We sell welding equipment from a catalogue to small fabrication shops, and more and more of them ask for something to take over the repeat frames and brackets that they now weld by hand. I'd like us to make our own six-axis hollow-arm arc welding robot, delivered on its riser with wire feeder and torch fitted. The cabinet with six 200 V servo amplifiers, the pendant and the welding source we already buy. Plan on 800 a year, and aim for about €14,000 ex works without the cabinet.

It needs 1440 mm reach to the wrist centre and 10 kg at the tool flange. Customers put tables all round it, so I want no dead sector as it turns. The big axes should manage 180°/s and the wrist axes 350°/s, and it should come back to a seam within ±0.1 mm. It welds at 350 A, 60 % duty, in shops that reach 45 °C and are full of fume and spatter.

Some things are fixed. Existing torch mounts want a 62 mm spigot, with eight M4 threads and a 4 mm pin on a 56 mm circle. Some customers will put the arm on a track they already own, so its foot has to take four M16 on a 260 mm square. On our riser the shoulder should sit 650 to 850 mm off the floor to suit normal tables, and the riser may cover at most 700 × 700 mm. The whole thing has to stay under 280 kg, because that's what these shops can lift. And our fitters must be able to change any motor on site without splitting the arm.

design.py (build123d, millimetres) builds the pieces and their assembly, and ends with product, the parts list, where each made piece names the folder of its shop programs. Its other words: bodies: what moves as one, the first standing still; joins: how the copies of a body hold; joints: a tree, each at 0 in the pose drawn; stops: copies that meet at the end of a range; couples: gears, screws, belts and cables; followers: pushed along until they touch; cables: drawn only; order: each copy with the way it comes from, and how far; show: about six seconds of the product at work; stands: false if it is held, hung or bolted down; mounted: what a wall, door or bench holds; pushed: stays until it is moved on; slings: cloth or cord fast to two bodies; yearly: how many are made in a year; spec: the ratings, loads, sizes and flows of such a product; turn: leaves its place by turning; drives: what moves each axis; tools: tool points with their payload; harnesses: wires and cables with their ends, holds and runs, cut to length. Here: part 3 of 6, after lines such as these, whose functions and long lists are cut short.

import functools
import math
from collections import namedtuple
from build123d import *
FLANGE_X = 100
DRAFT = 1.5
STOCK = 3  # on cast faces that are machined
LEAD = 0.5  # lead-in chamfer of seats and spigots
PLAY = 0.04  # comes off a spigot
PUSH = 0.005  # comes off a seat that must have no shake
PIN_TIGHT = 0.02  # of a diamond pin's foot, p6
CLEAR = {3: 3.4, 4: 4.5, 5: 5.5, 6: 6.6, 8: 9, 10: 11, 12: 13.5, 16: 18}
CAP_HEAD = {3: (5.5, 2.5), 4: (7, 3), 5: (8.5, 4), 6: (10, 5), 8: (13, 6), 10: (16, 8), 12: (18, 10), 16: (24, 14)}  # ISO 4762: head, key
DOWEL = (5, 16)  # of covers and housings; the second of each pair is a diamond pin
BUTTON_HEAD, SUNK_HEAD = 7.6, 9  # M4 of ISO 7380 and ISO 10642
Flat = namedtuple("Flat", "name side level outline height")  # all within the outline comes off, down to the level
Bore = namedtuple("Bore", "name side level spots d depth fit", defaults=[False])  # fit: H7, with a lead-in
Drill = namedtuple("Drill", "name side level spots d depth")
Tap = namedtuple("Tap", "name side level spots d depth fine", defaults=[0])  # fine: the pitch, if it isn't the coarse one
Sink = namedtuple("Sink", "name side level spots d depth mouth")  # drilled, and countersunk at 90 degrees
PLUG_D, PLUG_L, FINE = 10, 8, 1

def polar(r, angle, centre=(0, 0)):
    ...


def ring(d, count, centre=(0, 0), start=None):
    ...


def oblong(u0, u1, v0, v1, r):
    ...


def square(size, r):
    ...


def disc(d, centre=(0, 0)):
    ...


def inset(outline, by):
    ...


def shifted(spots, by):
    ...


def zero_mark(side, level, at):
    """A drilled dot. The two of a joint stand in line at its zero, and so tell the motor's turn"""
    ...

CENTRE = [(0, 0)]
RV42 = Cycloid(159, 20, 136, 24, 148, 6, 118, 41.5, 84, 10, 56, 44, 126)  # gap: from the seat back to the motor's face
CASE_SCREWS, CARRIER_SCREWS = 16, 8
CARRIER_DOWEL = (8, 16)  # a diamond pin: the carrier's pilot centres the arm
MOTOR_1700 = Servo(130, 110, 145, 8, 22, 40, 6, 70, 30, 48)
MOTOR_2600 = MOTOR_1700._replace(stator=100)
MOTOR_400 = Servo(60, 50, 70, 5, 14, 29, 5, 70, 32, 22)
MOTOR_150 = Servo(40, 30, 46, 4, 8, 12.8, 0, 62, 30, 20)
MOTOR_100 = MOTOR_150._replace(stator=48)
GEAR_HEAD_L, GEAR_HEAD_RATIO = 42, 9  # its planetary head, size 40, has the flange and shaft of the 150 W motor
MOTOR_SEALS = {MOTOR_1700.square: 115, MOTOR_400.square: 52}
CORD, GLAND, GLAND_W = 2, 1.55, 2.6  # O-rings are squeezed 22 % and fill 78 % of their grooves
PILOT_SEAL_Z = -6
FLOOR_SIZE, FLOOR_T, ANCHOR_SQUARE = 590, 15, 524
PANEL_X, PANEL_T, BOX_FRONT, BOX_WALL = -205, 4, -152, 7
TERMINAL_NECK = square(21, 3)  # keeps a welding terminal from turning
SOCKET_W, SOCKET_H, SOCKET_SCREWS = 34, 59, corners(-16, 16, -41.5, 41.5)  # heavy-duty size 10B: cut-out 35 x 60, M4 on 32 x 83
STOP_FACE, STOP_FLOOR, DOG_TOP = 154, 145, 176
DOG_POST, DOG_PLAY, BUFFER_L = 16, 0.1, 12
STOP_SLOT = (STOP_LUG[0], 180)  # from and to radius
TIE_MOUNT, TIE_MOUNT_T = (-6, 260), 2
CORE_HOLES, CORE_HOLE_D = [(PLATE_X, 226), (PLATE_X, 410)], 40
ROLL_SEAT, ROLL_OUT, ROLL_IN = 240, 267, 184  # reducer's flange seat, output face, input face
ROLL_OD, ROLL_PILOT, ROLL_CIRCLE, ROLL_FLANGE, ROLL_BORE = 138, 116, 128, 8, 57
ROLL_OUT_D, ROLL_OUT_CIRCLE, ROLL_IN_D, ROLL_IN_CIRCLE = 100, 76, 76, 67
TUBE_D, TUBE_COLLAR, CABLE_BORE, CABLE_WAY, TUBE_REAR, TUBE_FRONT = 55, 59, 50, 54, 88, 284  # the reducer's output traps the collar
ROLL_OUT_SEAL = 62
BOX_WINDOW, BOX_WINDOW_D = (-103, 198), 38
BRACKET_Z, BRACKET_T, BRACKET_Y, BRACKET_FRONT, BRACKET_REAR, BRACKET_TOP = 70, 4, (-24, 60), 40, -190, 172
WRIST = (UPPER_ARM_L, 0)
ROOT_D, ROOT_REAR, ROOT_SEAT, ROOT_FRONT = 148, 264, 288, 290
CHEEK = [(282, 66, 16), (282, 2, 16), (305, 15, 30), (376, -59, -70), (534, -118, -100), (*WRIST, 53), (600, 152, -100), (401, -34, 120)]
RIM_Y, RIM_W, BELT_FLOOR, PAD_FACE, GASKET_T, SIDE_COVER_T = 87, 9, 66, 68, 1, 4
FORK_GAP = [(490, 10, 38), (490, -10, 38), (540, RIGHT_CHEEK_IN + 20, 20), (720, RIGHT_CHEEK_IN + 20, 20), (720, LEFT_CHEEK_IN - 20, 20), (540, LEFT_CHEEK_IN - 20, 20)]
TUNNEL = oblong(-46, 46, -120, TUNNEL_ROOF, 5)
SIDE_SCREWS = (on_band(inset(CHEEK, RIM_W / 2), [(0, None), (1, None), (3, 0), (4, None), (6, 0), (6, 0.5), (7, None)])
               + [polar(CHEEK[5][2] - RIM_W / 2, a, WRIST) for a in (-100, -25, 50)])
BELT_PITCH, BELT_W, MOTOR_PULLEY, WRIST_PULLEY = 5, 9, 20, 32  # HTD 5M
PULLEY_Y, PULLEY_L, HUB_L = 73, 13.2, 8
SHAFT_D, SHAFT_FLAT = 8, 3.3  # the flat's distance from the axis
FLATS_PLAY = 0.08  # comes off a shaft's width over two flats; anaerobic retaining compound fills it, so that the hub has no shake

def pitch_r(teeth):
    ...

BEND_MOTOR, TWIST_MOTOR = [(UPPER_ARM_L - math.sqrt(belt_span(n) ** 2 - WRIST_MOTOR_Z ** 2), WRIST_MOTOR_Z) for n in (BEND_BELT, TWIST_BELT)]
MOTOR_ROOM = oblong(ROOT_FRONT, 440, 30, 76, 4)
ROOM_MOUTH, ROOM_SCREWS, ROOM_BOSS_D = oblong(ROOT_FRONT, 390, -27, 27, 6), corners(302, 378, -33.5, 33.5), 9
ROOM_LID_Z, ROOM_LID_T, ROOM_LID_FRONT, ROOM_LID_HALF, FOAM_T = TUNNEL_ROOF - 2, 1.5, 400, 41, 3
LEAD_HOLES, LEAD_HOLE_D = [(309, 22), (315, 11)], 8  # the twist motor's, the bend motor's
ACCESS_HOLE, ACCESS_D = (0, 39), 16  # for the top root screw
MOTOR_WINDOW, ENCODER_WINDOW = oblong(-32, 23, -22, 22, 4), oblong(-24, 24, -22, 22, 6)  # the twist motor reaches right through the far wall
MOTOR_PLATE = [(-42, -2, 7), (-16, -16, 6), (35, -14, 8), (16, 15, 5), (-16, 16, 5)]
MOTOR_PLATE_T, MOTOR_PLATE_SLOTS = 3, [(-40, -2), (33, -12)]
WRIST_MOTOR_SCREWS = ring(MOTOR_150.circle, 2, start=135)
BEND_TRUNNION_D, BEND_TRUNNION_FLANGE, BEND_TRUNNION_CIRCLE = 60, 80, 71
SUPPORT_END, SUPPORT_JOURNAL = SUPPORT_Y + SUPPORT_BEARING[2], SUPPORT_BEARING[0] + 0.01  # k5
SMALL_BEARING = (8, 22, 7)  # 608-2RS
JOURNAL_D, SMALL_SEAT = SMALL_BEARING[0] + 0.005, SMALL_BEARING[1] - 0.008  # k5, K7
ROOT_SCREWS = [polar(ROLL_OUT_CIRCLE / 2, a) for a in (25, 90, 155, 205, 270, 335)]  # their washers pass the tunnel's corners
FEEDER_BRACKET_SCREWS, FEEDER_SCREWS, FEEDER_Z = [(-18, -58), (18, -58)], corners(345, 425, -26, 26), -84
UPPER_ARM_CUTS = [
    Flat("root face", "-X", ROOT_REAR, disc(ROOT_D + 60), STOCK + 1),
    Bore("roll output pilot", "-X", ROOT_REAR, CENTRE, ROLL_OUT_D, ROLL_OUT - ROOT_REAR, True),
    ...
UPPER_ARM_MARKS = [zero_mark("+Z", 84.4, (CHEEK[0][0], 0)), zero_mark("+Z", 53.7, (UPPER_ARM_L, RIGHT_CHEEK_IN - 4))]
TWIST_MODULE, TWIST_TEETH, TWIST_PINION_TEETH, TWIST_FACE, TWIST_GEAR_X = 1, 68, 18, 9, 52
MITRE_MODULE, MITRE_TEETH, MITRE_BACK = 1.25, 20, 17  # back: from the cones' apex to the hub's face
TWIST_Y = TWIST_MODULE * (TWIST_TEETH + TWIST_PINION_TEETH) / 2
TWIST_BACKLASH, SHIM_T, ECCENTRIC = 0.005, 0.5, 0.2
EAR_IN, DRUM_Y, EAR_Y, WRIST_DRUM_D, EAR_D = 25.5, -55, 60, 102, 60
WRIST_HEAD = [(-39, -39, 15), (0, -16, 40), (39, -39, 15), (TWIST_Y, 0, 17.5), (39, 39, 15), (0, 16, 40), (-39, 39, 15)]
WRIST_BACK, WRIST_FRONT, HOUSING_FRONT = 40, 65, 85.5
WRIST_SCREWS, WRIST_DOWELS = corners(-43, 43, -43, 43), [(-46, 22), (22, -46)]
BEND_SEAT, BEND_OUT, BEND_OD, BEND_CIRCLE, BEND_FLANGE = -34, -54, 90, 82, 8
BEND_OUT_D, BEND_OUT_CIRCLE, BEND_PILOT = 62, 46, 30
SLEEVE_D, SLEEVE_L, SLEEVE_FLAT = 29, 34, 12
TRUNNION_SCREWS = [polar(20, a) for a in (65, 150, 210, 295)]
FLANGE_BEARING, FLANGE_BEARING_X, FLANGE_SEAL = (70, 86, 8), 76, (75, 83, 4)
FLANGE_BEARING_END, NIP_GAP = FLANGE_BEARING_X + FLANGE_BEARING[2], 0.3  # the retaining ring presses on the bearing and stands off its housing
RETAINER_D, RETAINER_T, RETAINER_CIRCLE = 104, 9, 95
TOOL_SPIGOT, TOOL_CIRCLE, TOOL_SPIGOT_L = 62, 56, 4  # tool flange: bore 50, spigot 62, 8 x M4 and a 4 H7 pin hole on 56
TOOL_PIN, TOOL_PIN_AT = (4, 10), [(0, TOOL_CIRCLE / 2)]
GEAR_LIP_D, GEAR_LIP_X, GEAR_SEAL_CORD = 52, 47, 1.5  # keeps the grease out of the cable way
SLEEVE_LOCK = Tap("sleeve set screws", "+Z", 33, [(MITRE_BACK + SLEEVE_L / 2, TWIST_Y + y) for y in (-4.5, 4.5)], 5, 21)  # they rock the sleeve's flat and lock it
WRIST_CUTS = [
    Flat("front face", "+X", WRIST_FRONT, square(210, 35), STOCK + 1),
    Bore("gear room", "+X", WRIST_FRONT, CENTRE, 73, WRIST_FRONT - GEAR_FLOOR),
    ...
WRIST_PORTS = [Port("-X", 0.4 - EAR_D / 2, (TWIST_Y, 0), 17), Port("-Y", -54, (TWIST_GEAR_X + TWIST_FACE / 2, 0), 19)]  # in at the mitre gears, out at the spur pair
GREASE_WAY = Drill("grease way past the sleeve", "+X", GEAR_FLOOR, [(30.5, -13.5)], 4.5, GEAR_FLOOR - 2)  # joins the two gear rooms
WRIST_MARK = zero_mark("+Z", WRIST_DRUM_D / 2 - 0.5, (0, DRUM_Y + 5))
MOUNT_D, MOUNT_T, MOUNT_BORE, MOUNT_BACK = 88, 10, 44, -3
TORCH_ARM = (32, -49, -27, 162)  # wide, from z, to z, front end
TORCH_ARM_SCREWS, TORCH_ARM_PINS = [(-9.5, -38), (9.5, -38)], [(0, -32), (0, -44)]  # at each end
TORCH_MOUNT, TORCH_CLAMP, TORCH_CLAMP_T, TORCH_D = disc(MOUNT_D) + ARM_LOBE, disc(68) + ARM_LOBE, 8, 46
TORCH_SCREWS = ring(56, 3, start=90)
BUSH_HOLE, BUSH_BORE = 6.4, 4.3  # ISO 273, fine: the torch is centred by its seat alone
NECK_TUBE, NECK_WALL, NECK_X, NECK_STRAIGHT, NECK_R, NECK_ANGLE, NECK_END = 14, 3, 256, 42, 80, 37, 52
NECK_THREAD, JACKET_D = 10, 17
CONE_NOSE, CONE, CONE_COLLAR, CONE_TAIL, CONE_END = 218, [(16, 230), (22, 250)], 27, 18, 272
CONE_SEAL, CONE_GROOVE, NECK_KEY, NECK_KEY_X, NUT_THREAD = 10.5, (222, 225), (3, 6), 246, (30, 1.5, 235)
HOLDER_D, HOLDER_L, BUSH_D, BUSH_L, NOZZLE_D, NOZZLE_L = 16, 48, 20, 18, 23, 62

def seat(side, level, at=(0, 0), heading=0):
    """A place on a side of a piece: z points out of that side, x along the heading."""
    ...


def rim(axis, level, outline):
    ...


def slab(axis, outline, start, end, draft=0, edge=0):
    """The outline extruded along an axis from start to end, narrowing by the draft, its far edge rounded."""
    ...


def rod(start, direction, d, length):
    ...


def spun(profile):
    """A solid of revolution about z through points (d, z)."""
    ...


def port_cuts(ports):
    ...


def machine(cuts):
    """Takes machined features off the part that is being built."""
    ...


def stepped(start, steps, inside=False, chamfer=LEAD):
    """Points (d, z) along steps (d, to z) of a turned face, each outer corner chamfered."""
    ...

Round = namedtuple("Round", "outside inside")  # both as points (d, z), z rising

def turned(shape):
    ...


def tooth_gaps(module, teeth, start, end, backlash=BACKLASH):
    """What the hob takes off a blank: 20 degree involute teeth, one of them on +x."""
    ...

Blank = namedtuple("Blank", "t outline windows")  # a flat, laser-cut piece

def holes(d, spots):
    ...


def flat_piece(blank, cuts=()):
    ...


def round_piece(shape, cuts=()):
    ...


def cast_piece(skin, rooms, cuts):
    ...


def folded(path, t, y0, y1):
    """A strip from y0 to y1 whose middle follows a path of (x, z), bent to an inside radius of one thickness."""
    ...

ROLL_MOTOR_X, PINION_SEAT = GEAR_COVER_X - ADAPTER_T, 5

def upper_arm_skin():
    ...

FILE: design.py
@functools.cache
def upper_arm_rooms():
    with BuildPart() as room:
        add(slab("Z", FORK_GAP, -90, 100))
        add(slab("X", TUNNEL, ROOT_FRONT, 520))
        add(slab("Y", MOTOR_ROOM, -60, 60))
        add(slab("Z", ROOM_MOUTH, 15, 40))
        add([slab("Z", disc(ROOM_BOSS_D, at), ROOM_LID_Z, ROOM_LID_Z + 15, edge=2) for at in ROOM_SCREWS], mode=Mode.SUBTRACT)
        add(slab("Y", shifted(ENCODER_WINDOW, TWIST_MOTOR), -50, -BELT_FLOOR - 6))
        add(slab("X", disc(CABLE_BORE - 2 * STOCK), ROOT_REAR - 10, ROOT_FRONT + 1))
        add(slab("X", disc(ACCESS_D, ACCESS_HOLE), 430, 470))
        for s, motor in ((-1, BEND_MOTOR), (1, TWIST_MOTOR)):
            add(slab("Y", shifted(MOTOR_WINDOW, motor), s * 50, s * (BELT_FLOOR + 6)))
        add(slab("Y", disc(BEND_TRUNNION_D - 2 * STOCK, WRIST), -76, 76))
    return (room.part,)


def make_upper_arm():
    return cast_piece(upper_arm_skin(), upper_arm_rooms(), UPPER_ARM_CUTS + UPPER_ARM_MARKS)


SIDE_COVER = Blank(SIDE_COVER_T, inset(CHEEK, -1), [])
RIGHT_COVER_CUTS, LEFT_COVER_CUTS = [[Sink("screws", side, level, SIDE_SCREWS, CLEAR[4], SIDE_COVER_T + 1, SUNK_HEAD)] for side, level in (("+Z", SIDE_COVER_T), ("-Z", 0))]
SIDE_GASKET = Blank(GASKET_T, SIDE_COVER.outline, [inset(CHEEK, RIM_W + 1), *holes(CLEAR[4], SIDE_SCREWS)])
MOTOR_PLATE_BLANK = Blank(MOTOR_PLATE_T, MOTOR_PLATE, [
    disc(MOTOR_150.pilot + 0.3), *holes(CLEAR[4], WRIST_MOTOR_SCREWS),
    *[[(u - 1.5, v, CLEAR[4] / 2), (u + 1.5, v, CLEAR[4] / 2)] for u, v in MOTOR_PLATE_SLOTS]])  # slots to tension the belt
# The lid slides back over the laid leads: they pass through the notch in its rear edge.
ROOM_LID = Blank(ROOM_LID_T, [(ROOT_FRONT + 5, 4 - ROOM_LID_HALF, 4), (ROOM_LID_FRONT - 4, 4 - ROOM_LID_HALF, 4), (ROOM_LID_FRONT - 4, ROOM_LID_HALF - 4, 4),
                              (ROOT_FRONT + 5, ROOM_LID_HALF - 4, 4), (ROOT_FRONT + 3, 30, 2), (313, 20, -8), (313, 10, -8), (ROOT_FRONT + 3, 0, 2)], holes(CLEAR[4], ROOM_SCREWS))
ROOM_GASKET = Blank(FOAM_T, oblong(ROOT_SEAT, ROOM_LID_FRONT, -ROOM_LID_HALF - 1, ROOM_LID_HALF + 1, 8), holes(ROOM_BOSS_D, ROOM_SCREWS) + holes(LEAD_HOLE_D, LEAD_HOLES))


def make_room_lid():
    return flat_piece(ROOM_LID)


def make_room_gasket():
    return flat_piece(ROOM_GASKET)


def make_side_cover(cuts):
    return flat_piece(SIDE_COVER, cuts)


def make_side_gasket():
    return flat_piece(SIDE_GASKET)


def make_motor_plate():
    return flat_piece(MOTOR_PLATE_BLANK)


# Trunnions and pulley shafts: z is the distance from the middle of the fork.
# The wrist's pulleys are belled over the trunnions' noses, so that the outer bearings stand under the belts.
BEARING_Y, NOSE_D, BELL_HUB_L = (TWIST_Y + MITRE_BACK, PULLEY_Y), 29, 5
BELL_HUB = BEARING_Y[1] + SMALL_BEARING[2]
TRUNNION_END, BEND_FLANGE_END, TWIST_FLANGE_END, TRUNNION_HEADS = BELL_HUB - 0.5, PAD_FACE + 3, PULLEY_Y - 0.5, 66
TWIST_SEAL = (11, 17, 4)  # runs on the spacer between the bearings, and keeps the gears' grease from the belt
BEND_BORE, TWIST_BORE = [[(SMALL_SEAT, BEARING_Y[0] + SMALL_BEARING[2]), (d, BEARING_Y[1]), (SMALL_SEAT, TRUNNION_END)] for d in (SMALL_BEARING[1] - 2.5, TWIST_SEAL[1])]
BEND_TRUNNION = Round(stepped(-BEND_OUT - 2, [(BEND_PILOT - PLAY, -BEND_OUT), (BEND_TRUNNION_D - PLAY, PAD_FACE), (BEND_TRUNNION_FLANGE, BEND_FLANGE_END), (NOSE_D, TRUNNION_END)]),
                      stepped(-BEND_OUT - 2, BEND_BORE, True, 0.3))
BEND_TRUNNION_CUTS = [Drill("cheek screws", "+Z", BEND_FLANGE_END, ring(BEND_TRUNNION_CIRCLE, 6), CLEAR[4], 4),
                      Drill("output screws", "+Z", BEND_FLANGE_END, ring(BEND_OUT_CIRCLE, 6), CLEAR[4], BEND_FLANGE_END + BEND_OUT + 1),
                      Bore("screw heads", "+Z", BEND_FLANGE_END, ring(BEND_OUT_CIRCLE, 6), 8, BEND_FLANGE_END - TRUNNION_HEADS)]
TWIST_TRUNNION = Round(stepped(EAR_Y - 2.5, [(SLEEVE_D - PLAY, EAR_Y), (SUPPORT_JOURNAL, SUPPORT_END), (54, TWIST_FLANGE_END), (NOSE_D, TRUNNION_END)]),
                       stepped(EAR_Y - 2.5, TWIST_BORE, True, 0.3))
TWIST_TRUNNION_CUTS = [Drill("screws", "+Z", TWIST_FLANGE_END, TRUNNION_SCREWS, CLEAR[3], TWIST_FLANGE_END - EAR_Y + 1),
                       Bore("screw heads", "+Z", TWIST_FLANGE_END, TRUNNION_SCREWS, 6.5, TWIST_FLANGE_END - TRUNNION_HEADS)]
SHAFT_ENDS = (BEARING_Y[0] - HUB_L + 0.2, BELL_HUB + BELL_HUB_L - 0.2)
PULLEY_SHAFT = Round(stepped(SHAFT_ENDS[0], [(JOURNAL_D, SHAFT_ENDS[1])], chamfer=0.3), [])
BESIDE_FLATS = [oblong(u, u + 12, -12, 12, 4.5) for u in (SHAFT_FLAT, -SHAFT_FLAT - 12)]


def flats(hub, side, level, length):
    return [Flat("flat for the " + hub, side, level, inset(outline, -FLATS_PLAY / 2), length) for outline in BESIDE_FLATS]


PULLEY_FLATS = flats("pulley", "+Z", BELL_HUB, BELL_HUB_L)
PULLEY_SHAFT_CUTS = [*flats("gear", "-Z", BEARING_Y[0], HUB_L), *PULLEY_FLATS, *[Tap("end screw", side, level, CENTRE, 4, 9.5) for side, level in zip(("-Z", "+Z"), SHAFT_ENDS)]]
COLLAR_D, BEND_COLLAR = 11, 2 - BEND_OUT  # collars and spacers bear on the inner rings only
DRAW_SCREW_L, DRAW_BORE = 40, 4.3  # one screw through the bend shaft clamps pulley, inner rings, collar and wave generator together
BEND_SHAFT = Round(stepped(BEND_COLLAR - BELL_HUB_L + 0.2, [(SHAFT_D, BEND_COLLAR), (COLLAR_D, BEARING_Y[0]), (JOURNAL_D, SHAFT_ENDS[1])], chamfer=0.3), [])
BEND_SHAFT_CUTS = [*flats("reducer", "-Z", BEND_COLLAR, BELL_HUB_L), *PULLEY_FLATS]


def make_bend_trunnion():
    return round_piece(BEND_TRUNNION, BEND_TRUNNION_CUTS)


def make_twist_trunnion():
    return round_piece(TWIST_TRUNNION, TWIST_TRUNNION_CUTS)


def make_bend_shaft():
    return round_piece(BEND_SHAFT._replace(inside=[(DRAW_BORE, BEND_SHAFT.outside[k][1]) for k in (0, -1)]), BEND_SHAFT_CUTS)


def make_pulley_shaft():
    return round_piece(PULLEY_SHAFT, PULLEY_SHAFT_CUTS)


FEEDER_BRACKET_PATH = [(442, FEEDER_Z - BRACKET_T / 2), (ROOT_FRONT + BRACKET_T / 2, FEEDER_Z - BRACKET_T / 2), (ROOT_FRONT + BRACKET_T / 2, -48)]
FEEDER_HALF = 40


def make_feeder_bracket():
    with BuildPart() as bracket:
        add(folded(FEEDER_BRACKET_PATH, BRACKET_T, -FEEDER_HALF, FEEDER_HALF))
        add([slab("Z", hole, FEEDER_Z - BRACKET_T, FEEDER_Z) for hole in holes(CLEAR[6], FEEDER_SCREWS)], mode=Mode.SUBTRACT)
        add([slab("X", hole, ROOT_FRONT, ROOT_FRONT + BRACKET_T) for hole in holes(CLEAR[6], FEEDER_BRACKET_SCREWS)], mode=Mode.SUBTRACT)
    return bracket.part


# ================================================================ wrist
@functools.cache
def wrist_skin():
    with BuildPart() as skin:
        add(slab("X", WRIST_HEAD, WRIST_FRONT + STOCK, WRIST_BACK, edge=5))
        add(slab("Y", [(0, 0, WRIST_DRUM_D / 2), (46, -42, 6), (46, 42, 6)], -EAR_IN, DRUM_Y, DRAFT, 2))
        add(slab("Y", [(0, 0, EAR_D / 2), (50, -24, 10), (50, 24, 10)], EAR_IN, EAR_Y + 2, DRAFT, 5))
    return skin.part


@functools.cache
def wrist_rooms():
    return (slab("X", disc(CABLE_BORE - 2 * STOCK), WRIST_BACK - 5, WRIST_FRONT + 8), slab("Y", disc(BEND_OD - 2 * STOCK), DRUM_Y - 5, BEND_SEAT - 2, edge=3))


def make_wrist_body():
    return cast_piece(wrist_skin(), wrist_rooms(), [*WRIST_CUTS, SLEEVE_LOCK, GREASE_WAY, WRIST_MARK, *port_cuts(WRIST_PORTS)])


HOUSING_HEADS = WRIST_FRONT + 12
BEARING_HOUSING_CUTS = [
    Bore("bearing seat", "+X", HOUSING_FRONT, CENTRE, FLANGE_BEARING[1], HOUSING_FRONT - FLANGE_BEARING_X, True),
    Bore("bearing shoulder", "+X", FLANGE_BEARING_X, CENTRE, FLANGE_BEARING[1] - 5, FLANGE_BEARING_X - WRIST_FRONT + 0.5),
    Drill("screws", "+X", HOUSING_FRONT, WRIST_SCREWS, CLEAR[5], HOUSING_FRONT - WRIST_FRONT + 1),
    Bore("screw heads", "+X", HOUSING_FRONT, WRIST_SCREWS, 10, HOUSING_FRONT - HOUSING_HEADS),
    Bore("dowels", "+X", HOUSING_FRONT, WRIST_DOWELS, DOWEL[0], HOUSING_FRONT - WRIST_FRONT + 1, True),
    Tap("retainer screws", "+X", HOUSING_FRONT, ring(RETAINER_CIRCLE, 6, start=0), 3, 9)]


def make_bearing_housing():
    with BuildPart() as housing:
        add(slab("X", WRIST_HEAD, WRIST_FRONT, HOUSING_FRONT))
        machine(BEARING_HOUSING_CUTS)
    return housing.part


# Round pieces of the twist drive: z is the distance from the bend axis.
SLEEVE_END = MITRE_BACK + SLEEVE_L
BEARING_SLEEVE = Round(stepped(MITRE_BACK, [(SLEEVE_D + 2 * ECCENTRIC + 0.1, SLEEVE_END)], chamfer=0.8),
                       stepped(MITRE_BACK, [(SMALL_SEAT, MITRE_BACK + SMALL_BEARING[2]), (SMALL_BEARING[1] - 2.5, SLEEVE_END - SMALL_BEARING[2]), (SMALL_SEAT, SLEEVE_END)], True, 0.3))
SLEEVE_OUTSIDE = disc(SLEEVE_D - PUSH, (0, ECCENTRIC))  # ground off centre
BEARING_SLEEVE_CUTS = [Flat("flat for the set screws", "+Y", SLEEVE_FLAT, shifted(oblong(-16, 16, -4, 4, 3.5), (0, MITRE_BACK + SLEEVE_L / 2)), 3)]
TWIST_SHAFT_START = MITRE_BACK - HUB_L + 0.2
TWIST_SHAFT = Round(stepped(TWIST_SHAFT_START, [(JOURNAL_D, SLEEVE_END), (COLLAR_D, TWIST_GEAR_X), (TWIST_MODULE * (TWIST_PINION_TEETH + 2), TWIST_GEAR_X + TWIST_FACE + 1)], chamfer=0.3), [])
TWIST_SHAFT_CUTS = [*flats("gear", "-Z", MITRE_BACK, HUB_L), Tap("end screw", "-Z", TWIST_SHAFT_START, CENTRE, 4, 9.5)]
# The twist gear's teeth are cut on the tool flange itself. A ring nut clamps the bearing's inner ring and is the track of the lip seal.
TWIST_NECK, FLANGE_JOURNAL = (64, FLANGE_BEARING_X - 2), FLANGE_BEARING[0] - PUSH
RING_THREAD, RING_PILOT_END, RING_NUT_END = 66, FLANGE_BEARING_END + 2.5, FLANGE_X - TOOL_SPIGOT_L
TOOL_FLANGE = Round([(GEAR_LIP_D - 0.6, GEAR_LIP_X),
                     *stepped(GEAR_LIP_X + 1, [(GEAR_LIP_D, TWIST_GEAR_X), (TWIST_MODULE * (TWIST_TEETH + 2), TWIST_GEAR_X + TWIST_FACE), TWIST_NECK, (74, FLANGE_BEARING_X)], chamfer=0),
                     *stepped(FLANGE_BEARING_X - 0.3, [(FLANGE_JOURNAL, RING_PILOT_END), (RING_THREAD, RING_NUT_END), (TOOL_SPIGOT - PLAY, FLANGE_X)], chamfer=0.3)[1:]],
                    stepped(GEAR_LIP_X, [(CABLE_BORE, FLANGE_X)], True, 0.3))
TOOL_FLANGE_CUTS = [Tap("tool screws", "+Z", FLANGE_X, ring(TOOL_CIRCLE, 8), 4, 9.5), Bore("pin hole", "+Z", FLANGE_X, TOOL_PIN_AT, TOOL_PIN[0], 6, True)]
FLANGE_THREAD_END, NUT_THREAD_END = RING_PILOT_END + 1.6 * FINE, RING_PILOT_END + 2.5 * FINE
BEARING_NUT = Round(stepped(FLANGE_BEARING_END, [(FLANGE_SEAL[0], RING_NUT_END)], chamfer=0.3),
                    stepped(FLANGE_BEARING_END, [(FLANGE_BEARING[0] + 0.03, NUT_THREAD_END), (RING_THREAD, RING_NUT_END)], True, 0.3))
BEARING_NUT_CUTS = [Flat("spanner slot", "+Z", RING_NUT_END - 2, [(*polar(r, angle), 3.5) for r in (30, 40)], 2) for angle in (45, 135, 225, 315)]
RETAINER_END = FLANGE_BEARING_END + RETAINER_T

RETAINING_RING = Round(stepped(FLANGE_BEARING_END, [(FLANGE_BEARING[1] - PLAY, HOUSING_FRONT + NIP_GAP), (RETAINER_D, RETAINER_END)], chamfer=0.3),
                       stepped(FLANGE_BEARING_END, [(FLANGE_BEARING[1] - 5.5, RETAINER_END - FLANGE_SEAL[2] - 0.5), (FLANGE_SEAL[1], RETAINER_END)], True, 0.3))
RETAINING_RING_CUTS = [Drill("screws", "+Z", RETAINER_END, ring(RETAINER_CIRCLE, 6, start=0), CLEAR[3], RETAINER_T - 1),
                       Bore("screw heads", "+Z", RETAINER_END, ring(RETAINER_CIRCLE, 6, start=0), 6, 3.5), zero_mark("+Z", RETAINER_END, (0, RETAINER_CIRCLE / 2))]


def make_bearing_sleeve():
    with BuildPart() as eccentric:
        add(turned(BEARING_SLEEVE))
        add(slab("Z", SLEEVE_OUTSIDE, MITRE_BACK, SLEEVE_END), mode=Mode.INTERSECT)
        machine(BEARING_SLEEVE_CUTS)
    return eccentric.part


def make_twist_shaft():
    with BuildPart() as shaft:
        add(turned(TWIST_SHAFT))
        add(tooth_gaps(TWIST_MODULE, TWIST_PINION_TEETH, TWIST_GEAR_X, TWIST_GEAR_X + TWIST_FACE + 1, TWIST_BACKLASH), mode=Mode.SUBTRACT)
        machine(TWIST_SHAFT_CUTS)
    return shaft.part


def make_tool_flange():
    with BuildPart() as flange:
        add(turned(TOOL_FLANGE))
        add(tooth_gaps(TWIST_MODULE, TWIST_TEETH, TWIST_GEAR_X, TWIST_GEAR_X + TWIST_FACE, TWIST_BACKLASH), mode=Mode.SUBTRACT)
        machine(TOOL_FLANGE_CUTS)
    return flange.part


def make_bearing_nut():
    return round_piece(BEARING_NUT, BEARING_NUT_CUTS)


def make_retaining_ring():
    return round_piece(RETAINING_RING, RETAINING_RING_CUTS)


# ================================================================ torch
MOUNT_SCREWS = [at for at in ring(TOOL_CIRCLE, 8) if abs(at[0]) > 20 or at[1] > 0]
TORCH_MOUNT_CUTS = [Bore("flange seat", "-X", MOUNT_BACK, CENTRE, TOOL_SPIGOT, -MOUNT_BACK, True), Bore("cable way", "-X", 0, CENTRE, MOUNT_BORE, MOUNT_T + 0.5),
                    Drill("flange screws", "-X", 0, MOUNT_SCREWS, CLEAR[4], MOUNT_T + 1), Bore("pin hole", "-X", 0, TOOL_PIN_AT, TOOL_PIN[0], MOUNT_T + 1, True),
                    Drill("arm screws", "-X", MOUNT_BACK, TORCH_ARM_SCREWS, CLEAR[6], MOUNT_T - MOUNT_BACK + 1), Bore("screw heads", "-X", MOUNT_BACK, TORCH_ARM_SCREWS, 11, 6.5),
                    Bore("arm pins", "+X", MOUNT_T, TORCH_ARM_PINS, TOOL_PIN[0], 6, True)]
TORCH_ARM_SIDE = oblong(MOUNT_T, TORCH_ARM[3], -TORCH_ARM[0] / 2, TORCH_ARM[0] / 2, 1)
TORCH_ARM_CUTS = [cut for side, level in (("-X", MOUNT_T), ("+X", TORCH_ARM[3])) for cut in (
    Tap("screws", side, level, TORCH_ARM_SCREWS, 6, 16), Bore("pins", side, level, TORCH_ARM_PINS, TOOL_PIN[0], 6, True))]
SENSOR_X = TORCH_ARM[3] + TORCH_CLAMP_T
TORCH_CLAMP_CUTS = [Bore("torch seat", "+X", SENSOR_X, CENTRE, TORCH_D, TORCH_CLAMP_T + 0.5, True),
                    Drill("arm screws", "+X", SENSOR_X, TORCH_ARM_SCREWS, CLEAR[6], TORCH_CLAMP_T + 1),
                    Bore("arm pins", "+X", SENSOR_X, TORCH_ARM_PINS, TOOL_PIN[0], TORCH_CLAMP_T + 1, True),
                    Drill("screw bushes", "+X", SENSOR_X, TORCH_SCREWS, BUSH_HOLE, TORCH_CLAMP_T + 1)]
NECK_CONE = Round([(NECK_TUBE - 1.2, CONE_NOSE), (NECK_TUBE - 0.1, CONE_NOSE + 1), (NECK_TUBE - 0.1, CONE[0][1]), *CONE, (CONE[1][0], CONE[1][1] + 1),
                   *stepped(CONE[1][1] + 1, [(CONE_COLLAR, NECK_X), (CONE_TAIL, CONE_END)], chamfer=0.3)],
                  stepped(CONE_NOSE, [(NECK_TUBE - 2 * NECK_WALL + 1, NECK_X), (NECK_TUBE + 0.1, CONE_END)], True, 0.3))
CONE_GROOVE_D = NECK_TUBE - 2 * GLAND
NECK_KEY_SEAT = Drill("seat of the key", "+Y", CONE[1][0] / 2, [(0, NECK_KEY_X)], NECK_KEY[0], 4)  # reamed
# Tip holder, bush and nozzle screw together, all with a pitch of 1: z from the holder's rear end.
BUSH_Z, NOZZLE_Z, RUN_OUT, TIP_THREAD, TIP_THREAD_L, GAS_BORE = 14, 16, 2.5, 6, 9, (7, 38)
TIP_HOLDER = Round(stepped(0, [(HOLDER_D + 3, BUSH_Z), (HOLDER_D, BUSH_Z + BUSH_L), (11, HOLDER_L)], chamfer=0.3), [])
HOLDER_RELIEF = (NECK_TUBE + 0.3, NECK_THREAD - RUN_OUT, NECK_THREAD)  # the neck's end is drawn tight on the flat floor behind it, which carries the current and seals the gas
HOLDER_BORE = [*stepped(0, [(NECK_TUBE, HOLDER_RELIEF[1]), (HOLDER_RELIEF[0], NECK_THREAD)], True, 0), (GAS_BORE[0], NECK_THREAD),
               GAS_BORE, (TIP_THREAD - 1, GAS_BORE[1] + 0.35),
               (TIP_THREAD - 1, HOLDER_L - TIP_THREAD_L), (TIP_THREAD, HOLDER_L - TIP_THREAD_L), (TIP_THREAD, HOLDER_L)]
TIP_HOLDER_CUTS = [Drill("gas holes", "+X", 5.5, [(0, BUSH_Z + BUSH_L + 3.5)], 2.5, 12)]
NOZZLE_END = BUSH_Z + NOZZLE_L
GAS_NOZZLE = Round([(NOZZLE_D - 0.6, NOZZLE_Z), (NOZZLE_D, NOZZLE_Z + 0.3), (NOZZLE_D, NOZZLE_END - 12), (NOZZLE_D - 4, NOZZLE_END)],
                   stepped(NOZZLE_Z, [(BUSH_D + 0.2, NOZZLE_Z + RUN_OUT + 1), (BUSH_D, BUSH_Z + BUSH_L + 2), (BUSH_D - FINE, NOZZLE_END - 12), (16, NOZZLE_END)], True, 0.3))


def make_torch_mount():
    with BuildPart() as mount:
        add(slab("X", TORCH_MOUNT, MOUNT_BACK, MOUNT_T))
        machine(TORCH_MOUNT_CUTS)
    return mount.part


def make_torch_arm():
    with BuildPart() as arm:
        add(slab("Z", TORCH_ARM_SIDE, *TORCH_ARM[1:3]))
        machine(TORCH_ARM_CUTS)
    return arm.part


def make_torch_clamp():
    with BuildPart() as clamp:
        add(slab("X", TORCH_CLAMP, TORCH_ARM[3], SENSOR_X))
        machine(TORCH_CLAMP_CUTS)
    return clamp.part


def neck_tube(d, bore, end, start=0):
    with BuildPart() as tube:
        with BuildLine(Plane.XZ):
            bend = [polar(NECK_R, 90 - f * NECK_ANGLE, (NECK_STRAIGHT, -NECK_R)) for f in (0, 0.5, 1)]
            Line((start, 0), bend[0])
            ThreePointArc(*bend)
            Line(bend[2], polar(end, -NECK_ANGLE, bend[2]))
        with BuildSketch(Plane.YZ.offset(start)):
            Circle(d / 2)
            Circle(bore / 2, mode=Mode.SUBTRACT)
        sweep()
    return tube.part


def make_torch_neck():
    return neck_tube(NECK_TUBE, NECK_TUBE - 2 * NECK_WALL, NECK_END)


def make_neck_cone():
    with BuildPart() as cone:
        add(turned(NECK_CONE))
        add(sleeve(CONE_GROOVE_D, NECK_TUBE, *CONE_GROOVE), mode=Mode.SUBTRACT)
        machine([NECK_KEY_SEAT])
    return cone.part


def make_tip_holder():
    return round_piece(Round(TIP_HOLDER.outside, HOLDER_BORE), TIP_HOLDER_CUTS)


def make_gas_nozzle():
    return round_piece(GAS_NOZZLE)


# ================================================================ bought parts
def hexagon(across, z0, z1):
    return Solid.extrude(Face(Wire.make_polygon([(*at, z0) for at in ring(across / math.cos(math.pi / 6), 6)])), (0, 0, z1 - z0))


def sleeve(bore, od, z0, z1):
    return spun([(bore, z0), (od, z0), (od, z1), (bore, z1)])


def pin(start, *steps):
    return turned(Round(stepped(start, steps), []))


def unit(solids, less=(), cuts=()):
    with BuildPart() as part:
        for solid in solids:
            add(solid)
        for solid in less:
            add(solid, mode=Mode.SUBTRACT)
        for cut in cuts:
            add([sleeve(0, cut.d, -cut.depth, 0.1).moved(seat(cut.side, cut.level, at)) for at in cut.spots], mode=Mode.SUBTRACT)
    return part.part


def d_shaft(z0, z1, play=0, count=1):
    return sleeve(0, SHAFT_D + play, z0, z1) - [slab("Z", inset(outline, play / 2), z0 - 1, z1 + 1) for outline in BESIDE_FLATS[:count]]


@functools.cache
def make_screw(d, length):
    head, key = CAP_HEAD[d]
    return unit([spun([(0, -length), (0.8 * d, -length), (d, 0.1 * d - length), (d, 0), (head, 0), (head, 0.9 * d), (head - 0.2 * d, d), (0, d)])],
                [hexagon(key, 0.45 * d, d)])


@functools.cache
def make_washer_screw(d, length, washer):  # z = 0 under the captive washer
    return unit([Pos(0, 0, washer[1]) * make_screw(d, length), sleeve(0, washer[0], 0, washer[1])])


@functools.cache
def make_low_screw(length, sunk):  # M4
    head = [(4, -2.48), (SUNK_HEAD - 0.04, 0)] if sunk else [(4, 0), (BUTTON_HEAD, 0), (BUTTON_HEAD, 0.33), (6.9, 0.88), (5.3, 1.65), (3.1, 2.2)]
    top = head[-1][1]
    return unit([spun([(0, -length), (3.2, -length), (4, 0.4 - length), *head, (0, top)])], [hexagon(2.5, top - 1.5, top)])


def make_end_screw(length):  # ISO 7380-2 M4
    return unit([spun([(0, -length), (4, -length), (4, 0), (9.4, 0), (9.4, 0.8), (7.2, 0.8), (5.8, 1.7), (3.6, 2.2), (0, 2.2)])], [hexagon(2.5, 0.8, 2.2)])


def make_set_screw():  # ISO 4026 M5 x 8
    return unit([pin(-8, (5, 0))], [hexagon(2.5, -3, 0)])


def make_grease_plug():  # DIN 906 M10 x 1, without its taper
    return unit([pin(-PLUG_L, (PLUG_D, 0))], [hexagon(5, -4, 0)])


def make_earth_nut():  # ISO 4032 M6
    return unit([hexagon(10, 0, 5.2)], [sleeve(0, 6, 0, 5.2)])


def make_ring(bore, od, width):
    return unit([sleeve(bore, od, 0, width)])


def make_dowel(d, length):  # ISO 2338
    return unit([turned(Round(stepped(0, [(d, length)], chamfer=0.1 * d), []))])


def make_diamond_pin(d, length):
    """Its upper half is relieved to two lands, at +y and -y: it clocks a piece that a pilot or a round pin, along x, centres."""
    foot, land = length / 2, d / 3
    with BuildPart() as diamond:
        add(turned(Round(stepped(0, [(d + PIN_TIGHT, foot), (0.75 * d, foot + 0.5), (d, length)], chamfer=0.1 * d), [])))
        with BuildSketch(Plane.XY.offset(foot)):
            Rectangle(2 * d, 2 * d)
            Polygon(*[(s * u, s * v) for s in (1, -1) for u, v in ((land / 2, -d / 2), (0.4 * d, 0), (land / 2, d / 2))], align=None, mode=Mode.SUBTRACT)
        extrude(amount=length - foot, mode=Mode.SUBTRACT)
    return diamond.part


def make_o_ring(bore, z, cord=CORD):
    return Pos(0, 0, z) * unit([Solid.make_torus((bore + cord) / 2, cord / 2)])


def face_groove(bore, z):
    return sleeve(bore + CORD - GLAND_W, bore + CORD + GLAND_W, z - GLAND, z)


def pilot_groove(pilot, z):
    return sleeve(pilot - 2 * GLAND, pilot + 1, z - GLAND_W / 2, z + GLAND_W / 2)


def make_lip_seal(bore, od, width):
    return unit([sleeve(bore, od + 0.2, 0, width)], [sleeve(bore + 2.4, od - 2.4, 1.2, width)])


def make_bearing_ring(bore, od, width, outer):
    land = bore + 0.32 * (od - bore)
    track = [(land, width), (land, 0.7 * width), (land + 2, width / 2), (land, 0.3 * width), (land, 0)]
    if outer:
        return unit([spun([(od, 0), (od, width), *[(d + 0.06, z) for d, z in track]])])
    return unit([spun([(bore, 0), (bore, width), *track])])


def make_anchor():  # only what stands above the floor
    return unit([pin(0, (16, FLOOR_T), (30, FLOOR_T + 3), (24, FLOOR_T + 23))], [hexagon(14, FLOOR_T + 14, FLOOR_T + 23)])


def carrier_taps(rv):
    return [Tap("output", "+Z", rv.face, ring(rv.carrier_circle, CARRIER_SCREWS), rv.carrier_screw, 18)]


def carrier_face(rv, play=0):
    d = rv.carrier - PLAY + play
    return [(d, -rv.depth), (d, -10), (d + 8, -6), (d + 8, 18), (d, 22), (d, rv.face - 7)]


def make_cycloid_case(rv):
    d = rv.pilot - PLAY
    outside = stepped(-rv.depth, [(d, 0), (rv.od, rv.flange), (d, rv.face - 7)])
    return unit([turned(Round(outside, carrier_face(rv, 0.1)))], [pilot_groove(rv.pilot, PILOT_SEAL_Z)],
                [Drill("screws", "+Z", rv.flange, ring(rv.case_circle, CASE_SCREWS), CLEAR[rv.case_screw], rv.flange)])


def make_cycloid_carrier(rv):
    d = rv.carrier - PLAY
    body = turned(Round(carrier_face(rv) + [(d, rv.face - LEAD), (d - 2 * LEAD, rv.face)], [(36, -rv.depth), (36, 8), (21, 8), (21, rv.face)]))
    dowel = Drill("dowel", "+Z", rv.face, [(rv.carrier_circle / 2, 0)], CARRIER_DOWEL[0], CARRIER_DOWEL[1] / 2)
    return unit([body], [face_groove(rv.seal, rv.face)], carrier_taps(rv) + [dowel] * (rv != RV42))


INPUT_SCREW_GRIP = 18


def shaft_key(m, play=0):
    return Solid.make_box(m.shaft / 2 + 0.4 * m.key + play, m.key + play, m.shaft_l / 2 - 1 + 200 * play, Plane((0, -(m.key + play) / 2, m.shaft_l / 2 + 1 - 200 * play)))


def make_input_gear(rv):
    m = MOTOR_1700  # z as on the motor
    head = m.shaft_l + INPUT_SCREW_GRIP
    return unit([turned(Round(stepped(8, [(34, m.shaft_l + 8), (20, rv.gap + 28)]), stepped(8, [(m.shaft + PLAY, m.shaft_l), (CLEAR[6], head), (11, rv.gap + 28)], True)))],
                [shaft_key(m, 0.1)])


def motor_flange(m):
    return 12 if m.square > 100 else 6


def motor_taps(m):
    return [Tap("flange", "+Z", 0, ring(m.circle, 4), m.screw, 9)] if m == MOTOR_150 else []


def rotor_taps(m):
    return [Tap("shaft end", "+Z", m.shaft_l, CENTRE, 6 if m.key else 4, 14 if m.key else 10)] if m != MOTOR_100 else []


def corner_reliefs(m):
    """Room for the flange screws and their key."""
    return [slab("Z", [(*at, 0.95 * m.screw), (*[1.6 * c for c in at], 0.3 * m.square)], -motor_flange(m), -m.stator - m.brake - m.encoder) for at in ring(m.circle, 4) if m.key]


def make_motor_stator(m):
    flange, half, large = motor_flange(m), m.square / 2, m.square > 100
    solids = [slab("Z", square(m.square, 21 if large else 0.12 * m.square), 0, -m.stator), pin(-1, (m.pilot - PLAY, 5 if large else 2.5))]
    less = [sleeve(0, half + 1, 8 - m.stator, -flange - 4), sleeve(0, m.shaft + 3.06, -m.stator, 6), *corner_reliefs(m)]
    if m.key:
        less += [slab("Z", hole, 0, -flange) for hole in holes(CLEAR[m.screw], ring(m.circle, 4))]
        less.append(face_groove(MOTOR_SEALS[m.square], 0))
    if large:
        less.append([Solid.make_box(6, 5, m.stator - 22, Plane((half - 4, v - 2.5, -m.stator))).moved(Rot(0, 0, a))
                     for v in (-20, -10, 0, 10, 20) for a in (0, 90, 180, 270)])  # between the cooling ribs
    return unit(solids, less, motor_taps(m))


def make_motor_rotor(m):
    shoulder = {130: 8, 60: PINION_SEAT, 40: PULLEY_Y - PAD_FACE}[m.square]
    journal = m.shaft + 3
    core = pin(-m.stator - m.brake - 4, (journal, 9 - m.stator), (m.square / 2, -motor_flange(m) - 5), (journal, shoulder))
    end = [pin(shoulder - 1, (m.shaft - 0.01, m.shaft_l)), shaft_key(m)] if m.key else [d_shaft(shoulder - 1, m.shaft_l)]
    return unit([core, *end], cuts=rotor_taps(m))


PLANET_CARRIER = (28, 5 - GEAR_HEAD_L, -13)  # across, from z, to z; sun, planets and ring teeth are not drawn


def make_gear_head_case():
    m, (d, rear, front) = MOTOR_150, PLANET_CARRIER
    inside = stepped(-GEAR_HEAD_L, [(m.pilot, 3 - GEAR_HEAD_L), (m.shaft + 4, rear - 1), (d + 2, front + 1), (m.shaft + 3.06, 6)], chamfer=0)
    barrel = sleeve(m.square - 1, 2 * m.square, 8 - GEAR_HEAD_L, -12)
    return unit([slab("Z", square(m.square, 0.12 * m.square), 0, -GEAR_HEAD_L), pin(-1, (m.pilot - PLAY, 2.5))], [turned(Round(inside, [])), barrel], motor_taps(m))


def make_gear_head_output():
    m, (d, rear, front), shoulder = MOTOR_150, PLANET_CARRIER, PULLEY_Y - PAD_FACE
    sun_room = sleeve(0, m.shaft + 4, rear, m.shaft_l + 1 - GEAR_HEAD_L)
    return unit([pin(rear, (d, front), (m.shaft + 3, shoulder)), d_shaft(shoulder - 1, m.shaft_l)], [sun_room], rotor_taps(m))


def motor_sockets(m):
    """Mouth and way out of the power socket and, on the motors that stand in the open, of the encoder's."""
    if m.square > 100:
        at, out = ((100, 16), (0, 1, 0)) if m == MOTOR_2600 else ((76, 0), (1, 0, 0))  # the shoulder's is angled downward
        return [((*at, -m.stator - m.brake / 2), out), ((48, 0, 14 - m.stator - m.brake - m.encoder), (1, 0, 0))]
    if m == MOTOR_400:
        return [((38, 0, -m.stator - back), (1, 0, 0)) for back in (m.brake / 2, m.brake + m.encoder / 2)]
    if m == MOTOR_100:
        return [((m.square / 2 + 6.5, 0, -m.stator - 2), (0, 0, 1))]
    return [((m.square / 2 + 4.5, -2, -m.stator - 16), (0, 1, 0))]


def make_motor_brake(m):
    front, back = -m.stator, -m.stator - m.brake
    mouth, out = motor_sockets(m)[0]
    if m.square > 100:
        solids = [slab("Z", square(m.square - 12, 42), front, back, edge=3), rod(mouth, -Vector(out), 22, 20 + mouth[1] / 2)]
        if m == MOTOR_2600:
            solids.append(rod((mouth[0], 0, mouth[2]), (-1, 0, 0), 19, 44))
    else:
        socket = rod(mouth, -Vector(out), 22, 12) if m.key else Plane(mouth, (1, 0, 0), out) * slab("Z", oblong(-8, 4.5, -11, 11, 1), 0, -14)
        solids = [slab("Z", square(m.square, 0.2 * m.square), front, back), socket]
    return unit(solids, [sleeve(0, m.shaft + 3.5, back, front), *corner_reliefs(m)])


def make_motor_encoder(m):
    front = -m.stator - m.brake
    solids = [slab("Z", square(min(m.square - 1, 72), 9), front, front - m.encoder, edge=2)]
    if m.square > 100:
        solids.append(slab("Z", square(84, 20), front, front - 21, edge=2))
    solids += [rod(mouth, -Vector(out), 16, 14) for mouth, out in motor_sockets(m)[1:]]
    return unit(solids, [sleeve(0, m.shaft + 3.5, front - 5, front), *corner_reliefs(m)])


# Roll reducer: z as x on the elbow housing.
ROLL_OUT_FACE = [(ROLL_OUT_D + 6, ROLL_SEAT - 4), (ROLL_OUT_D + 6, ROLL_SEAT + 10), (ROLL_OUT_D - PLAY, ROLL_SEAT + 13)]
ROLL_IN_FACE = [(ROLL_IN_D - PLAY, 204), (ROLL_IN_D + 6, 207), (ROLL_IN_D + 6, 222), (ROLL_IN_D - PLAY, 225)]
ROLL_OUT_TAPS = [Tap("output", "+Z", ROLL_OUT, ROOT_SCREWS, 6, 14)]
ROLL_IN_TAPS = [Tap("input", "-Z", ROLL_IN, ring(ROLL_IN_CIRCLE, 6), 4, 9)]


def make_roll_reducer_case():
    outside = stepped(196, [(104, ROLL_SEAT - 22), (ROLL_PILOT - PLAY, ROLL_SEAT), (ROLL_OD, ROLL_SEAT + ROLL_FLANGE), (ROLL_PILOT, ROLL_OUT - 6)])
    inside = [(ROLL_IN_D - PLAY, 196), *ROLL_IN_FACE, (ROLL_IN_D - PLAY, ROLL_SEAT - 4.05), (ROLL_OUT_D + 6, ROLL_SEAT - 4.05), *ROLL_OUT_FACE[1:], (ROLL_OUT_D - PLAY, ROLL_OUT - 6)]
    return unit([turned(Round(outside, shifted(inside, (0.1, 0))))], [pilot_groove(ROLL_PILOT, ROLL_SEAT + PILOT_SEAL_Z)],
                [Drill("screws", "+Z", ROLL_SEAT + ROLL_FLANGE, ring(ROLL_CIRCLE, 8), CLEAR[4], ROLL_FLANGE)])


def make_roll_reducer_output():
    return unit([spun([*ROLL_OUT_FACE, (ROLL_OUT_D - PLAY, ROLL_OUT - LEAD), (ROLL_OUT_D - 1, ROLL_OUT), (ROLL_BORE, ROLL_OUT), (ROLL_BORE, ROLL_SEAT - 4)])],
                [face_groove(ROLL_OUT_SEAL, ROLL_OUT)], ROLL_OUT_TAPS)


def make_roll_wave_generator():
    return unit([spun([(ROLL_BORE, ROLL_IN), (ROLL_IN_D - 1, ROLL_IN), (ROLL_IN_D - PLAY, ROLL_IN + LEAD), *ROLL_IN_FACE,
                       (ROLL_IN_D - PLAY, ROLL_SEAT - 5), (ROLL_BORE, ROLL_SEAT - 5)])], cuts=ROLL_IN_TAPS)


# Bend reducer: z from its seat in the wrist's drum.
BEND_L = BEND_SEAT - BEND_OUT
BEND_OUT_TAPS = [Tap("output", "+Z", BEND_L, ring(BEND_OUT_CIRCLE, 6), 4, 10)]
BEND_TRACK = [(BEND_OUT_D, 8), (BEND_OUT_D, 9), (BEND_OUT_D + 5, 12), (BEND_OUT_D, 15)]
WAVE_HUB = BEND_COLLAR + BEND_SEAT
WAVE_TAPS = [Tap("draw screw", "+Z", WAVE_HUB - BELL_HUB_L, CENTRE, 4, 9)]


def make_bend_reducer_case():
    inside = [(16, 0), (16, 1.95), (50, 1.95), (50, 7.9), (BEND_OUT_D, 7.9), *BEND_TRACK, (BEND_OUT_D, BEND_L - 2)]
    return unit([turned(Round(stepped(0, [(BEND_OD - PLAY, BEND_FLANGE), (74, BEND_L - 2)]), shifted(inside, (0.1, 0))))],
                cuts=[Drill("screws", "+Z", BEND_FLANGE, ring(BEND_CIRCLE, 8), CLEAR[3], BEND_FLANGE)])


def make_bend_reducer_output():
    return unit([spun([*BEND_TRACK, (BEND_OUT_D, BEND_L), (BEND_PILOT, BEND_L), (BEND_PILOT, BEND_L - 2.5), (17, BEND_L - 2.5), (17, 8)])], cuts=BEND_OUT_TAPS)


def make_bend_wave_generator():
    return unit([pin(2, (50, 7.5), (16, WAVE_HUB))], [d_shaft(WAVE_HUB - BELL_HUB_L, WAVE_HUB, PUSH, 2)], WAVE_TAPS)


def make_pulley(teeth):
    tip = pitch_r(teeth) - 0.57
    groove = [Face(Wire.make_polygon([(tip + 0.5, 1.95, 1.7), (tip - 2.2, 1, 1.7), (tip - 2.2, -1, 1.7), (tip + 0.5, -1.95, 1.7)])).moved(Rot(0, 0, 360 * k / teeth)) for k in range(teeth)]
    flange = 2 * tip + 4.5
    belled = teeth == WRIST_PULLEY
    hub = (BELL_HUB - PULLEY_Y) * belled
    end = hub + (BELL_HUB_L if belled else HUB_L)
    body = spun([(0, hub), (11, hub), (11, hub + 0.5), *[(NOSE_D + 3, hub + 0.5), (NOSE_D + 3, 0.5)] * belled, (flange, 0.5), (flange, 1.7), (2 * tip, 1.7),
                 (2 * tip, PULLEY_L - 1.2), (flange, PULLEY_L - 1.2), (flange, PULLEY_L), (13, PULLEY_L), (13, end), (0, end)])
    return unit([body], [[Solid.extrude(g, (0, 0, PULLEY_L - 2.9)) for g in groove], d_shaft(hub, end, PUSH, 1 + belled)])


def belt_line(motor):
    """The belt's pitch line from the start of its wrap on the wrist pulley: (length, centre, radius, first angle, is it a wrap) for each stretch."""
    r1, r2, span = pitch_r(MOTOR_PULLEY), pitch_r(WRIST_PULLEY), math.dist(motor, WRIST)
    line, half = math.atan2(WRIST[1] - motor[1], WRIST[0] - motor[0]), math.acos((r1 - r2) / span)
    run = span * math.sin(half)
    return [(2 * half * r2, WRIST, r2, line - half, True), (run, WRIST, r2, line + half, False),
            (2 * (math.pi - half) * r1, motor, r1, line + half, True), (run + 1, motor, r1, line - half, False)]


def motor_pulley_angle(motor):
    """Where a groove of the motor's pulley lies when one of the wrist's pulley looks forward."""
    wrap, run, small, _ = belt_line(motor)
    return math.degrees(small[3] + (-wrap[3] * wrap[2] - wrap[0] - run[0]) % BELT_PITCH / small[2])


def make_belt(motor, teeth):
    stretches = belt_line(motor)

    def point(s, depth):
        s %= teeth * BELT_PITCH
        for length, centre, r, angle, wrap in stretches:
            if s <= length:
                at = polar(r - depth, math.degrees(angle + wrap * s / r), centre)
                return at if wrap else polar(s, math.degrees(angle) + 90, at)
            s -= length

    first = -stretches[0][3] * stretches[0][2]
    inside = [point(first + k * BELT_PITCH + u, depth) for k in range(teeth) for u, depth in ((-1.55, 0.53), (-0.8, 2.6), (0.8, 2.6), (1.55, 0.53))]
    back = rim("Z", 0, [(*motor, pitch_r(MOTOR_PULLEY) + 1.2), (*WRIST, pitch_r(WRIST_PULLEY) + 1.2)])
    return unit([Solid.extrude(Face(back, [Wire.make_polygon(inside)]), (0, 0, BELT_W))])


def make_mitre_gear():
    """Straight bevel gear of 45 degrees: the cone's apex is the origin."""
    m, r, s = MITRE_MODULE, MITRE_MODULE * MITRE_TEETH / 2, math.sqrt(0.5)
    toe = 0.72

    def heel(height, across=0):  # on the back cone, so high above the pitch cone
        angle = across / (r + height * s)
        return Vector((r + height * s) * math.cos(angle), (r + height * s) * math.sin(angle), r - height * s)

    def half_gap(height):  # of the spur gear that the back cone unrolls to
        pitch, alpha = r / s, math.radians(20)
        a = math.acos(min(pitch * math.cos(alpha) / (pitch + height), 1))
        return (pitch + height) * ((math.pi * m / 2 + 2 * TWIST_BACKLASH) / (2 * pitch) + math.tan(a) - a - math.tan(alpha) + alpha)

    tip, foot = heel(m), heel(-2 * m)
    blank = spun([(0, MITRE_BACK - HUB_L), (2 * toe * foot.X - 2, MITRE_BACK - HUB_L), (2 * toe * foot.X, toe * foot.Z), (2 * toe * tip.X, toe * tip.Z),
                  (2 * tip.X, tip.Z), (2 * foot.X, foot.Z), (16, foot.Z), (16, MITRE_BACK - SHIM_T), (0, MITRE_BACK - SHIM_T)])
    heights = [h * m for h in (-1.25, -0.8, -0.5, -0.25, 0, 0.3, 0.7, 1.1)]
    gap = [heel(h, half_gap(h)) for h in heights] + [heel(h, -half_gap(h)) for h in heights[::-1]]
    cutter = Solid.make_loft([Wire.make_polygon([p * f for p in gap]) for f in (toe - 0.05, 1.05)], ruled=True)
    return unit([blank], [[cutter.moved(Rot(0, 0, 360 * (k + 0.75) / MITRE_TEETH)) for k in range(MITRE_TEETH)], d_shaft(0, MITRE_BACK, PUSH, 2)])


def make_stop_pad(pad):
    return unit([slab("Z", disc(pad.d), 0, pad.length, edge=2), pin(-pad.sunk, (pad.spigot - PUSH, 1))],
                [sleeve(0, CLEAR[pad.screw], -pad.sunk, pad.length), sleeve(0, CAP_HEAD[pad.screw][0] + 1, pad.grip, pad.length)])


def make_stop_buffer():
    return unit([slab("Z", oblong(*STOP_SLOT, -BUFFER_L / 2, BUFFER_L / 2, 4.5), 0, STOP_FACE - STOP_FLOOR)])


def make_tie_mount():
    return unit([slab("Z", square(18, 2), 0, TIE_MOUNT_T), slab("Z", oblong(-9, 9, 5, 9, 1), 0, 6)], [slab("Y", oblong(-4, 4, TIE_MOUNT_T, 4, 0.5), 4, 10), sleeve(0, CLEAR[4], 0, TIE_MOUNT_T)])


def make_core_plug():
    return unit([pin(-12, (CORE_HOLE_D + 0.6, 0), (CORE_HOLE_D + 4, 1.2))], [slab("Z", disc(CORE_HOLE_D - 2), 2, -10.5, 5, 3)])


def make_hole_plug():
    return unit([pin(-6, (ACCESS_D + 0.1, 0), (ACCESS_D + 3, 1.5))])


GROMMET_BORE, GROMMET_SQUEEZE, BOX_WINDOW_L = 20, 2, 12.5  # the squeeze takes up the scatter of a cored hole


def make_harness_grommet():  # a lip on either side of the wall
    lip = BOX_WINDOW_D + 7
    outside = stepped(-BOX_WINDOW_L - 2.5, [(lip, -BOX_WINDOW_L), (BOX_WINDOW_D + GROMMET_SQUEEZE, 0), (lip, 3)], chamfer=0)
    nose = -BOX_WINDOW_L - 6
    return unit([turned(Round([(BOX_WINDOW_D - 2, nose), *outside], [(GROMMET_BORE + 6, nose), (GROMMET_BORE, -BOX_WINDOW_L), (GROMMET_BORE, 3)]))])


def make_tube_guard():
    return unit([spun([(CABLE_BORE - 2, 8), (CABLE_BORE - 2, -1), (CABLE_BORE + 1, -3), (TUBE_D, -3), (TUBE_D, 0), (CABLE_BORE + 0.1, 0), (CABLE_BORE + 0.1, 7), (CABLE_BORE - 0.6, 8)])])


def make_panel_socket():  # z = 0 on the panel's outer face
    body = oblong(-SOCKET_W / 2, SOCKET_W / 2, -SOCKET_H / 2, SOCKET_H / 2, 3)
    return unit([slab("Z", body, -10, 24), slab("Z", oblong(-21.5, 21.5, -46.5, 46.5, 4), 0, 4)], [slab("Z", inset(body, 2), 8, 24)], [Drill("screws", "+Z", 4, SOCKET_SCREWS, CLEAR[4], 4)])


TERMINAL_OUT, TERMINAL_IN, LUG_T, BOOT_SEAT = 8, -14, 4.5, 32
TERMINAL_TAPS = [Tap("outer lug", "+Z", TERMINAL_OUT, CENTRE, 8, 10.5), Tap("inner lug", "-Z", TERMINAL_IN, CENTRE, 8, 10.5)]


def make_weld_terminal():  # insulated feed-through, M20 x 1.5
    return unit([pin(TERMINAL_IN, (20, 0), (BOOT_SEAT, 4), (20, TERMINAL_OUT)), slab("Z", TERMINAL_NECK, 0.5 - PANEL_T, 0)], cuts=TERMINAL_TAPS)


def make_terminal_nut():
    return unit([make_panel_nut(20), sleeve(20, BOOT_SEAT, 2, 5)])
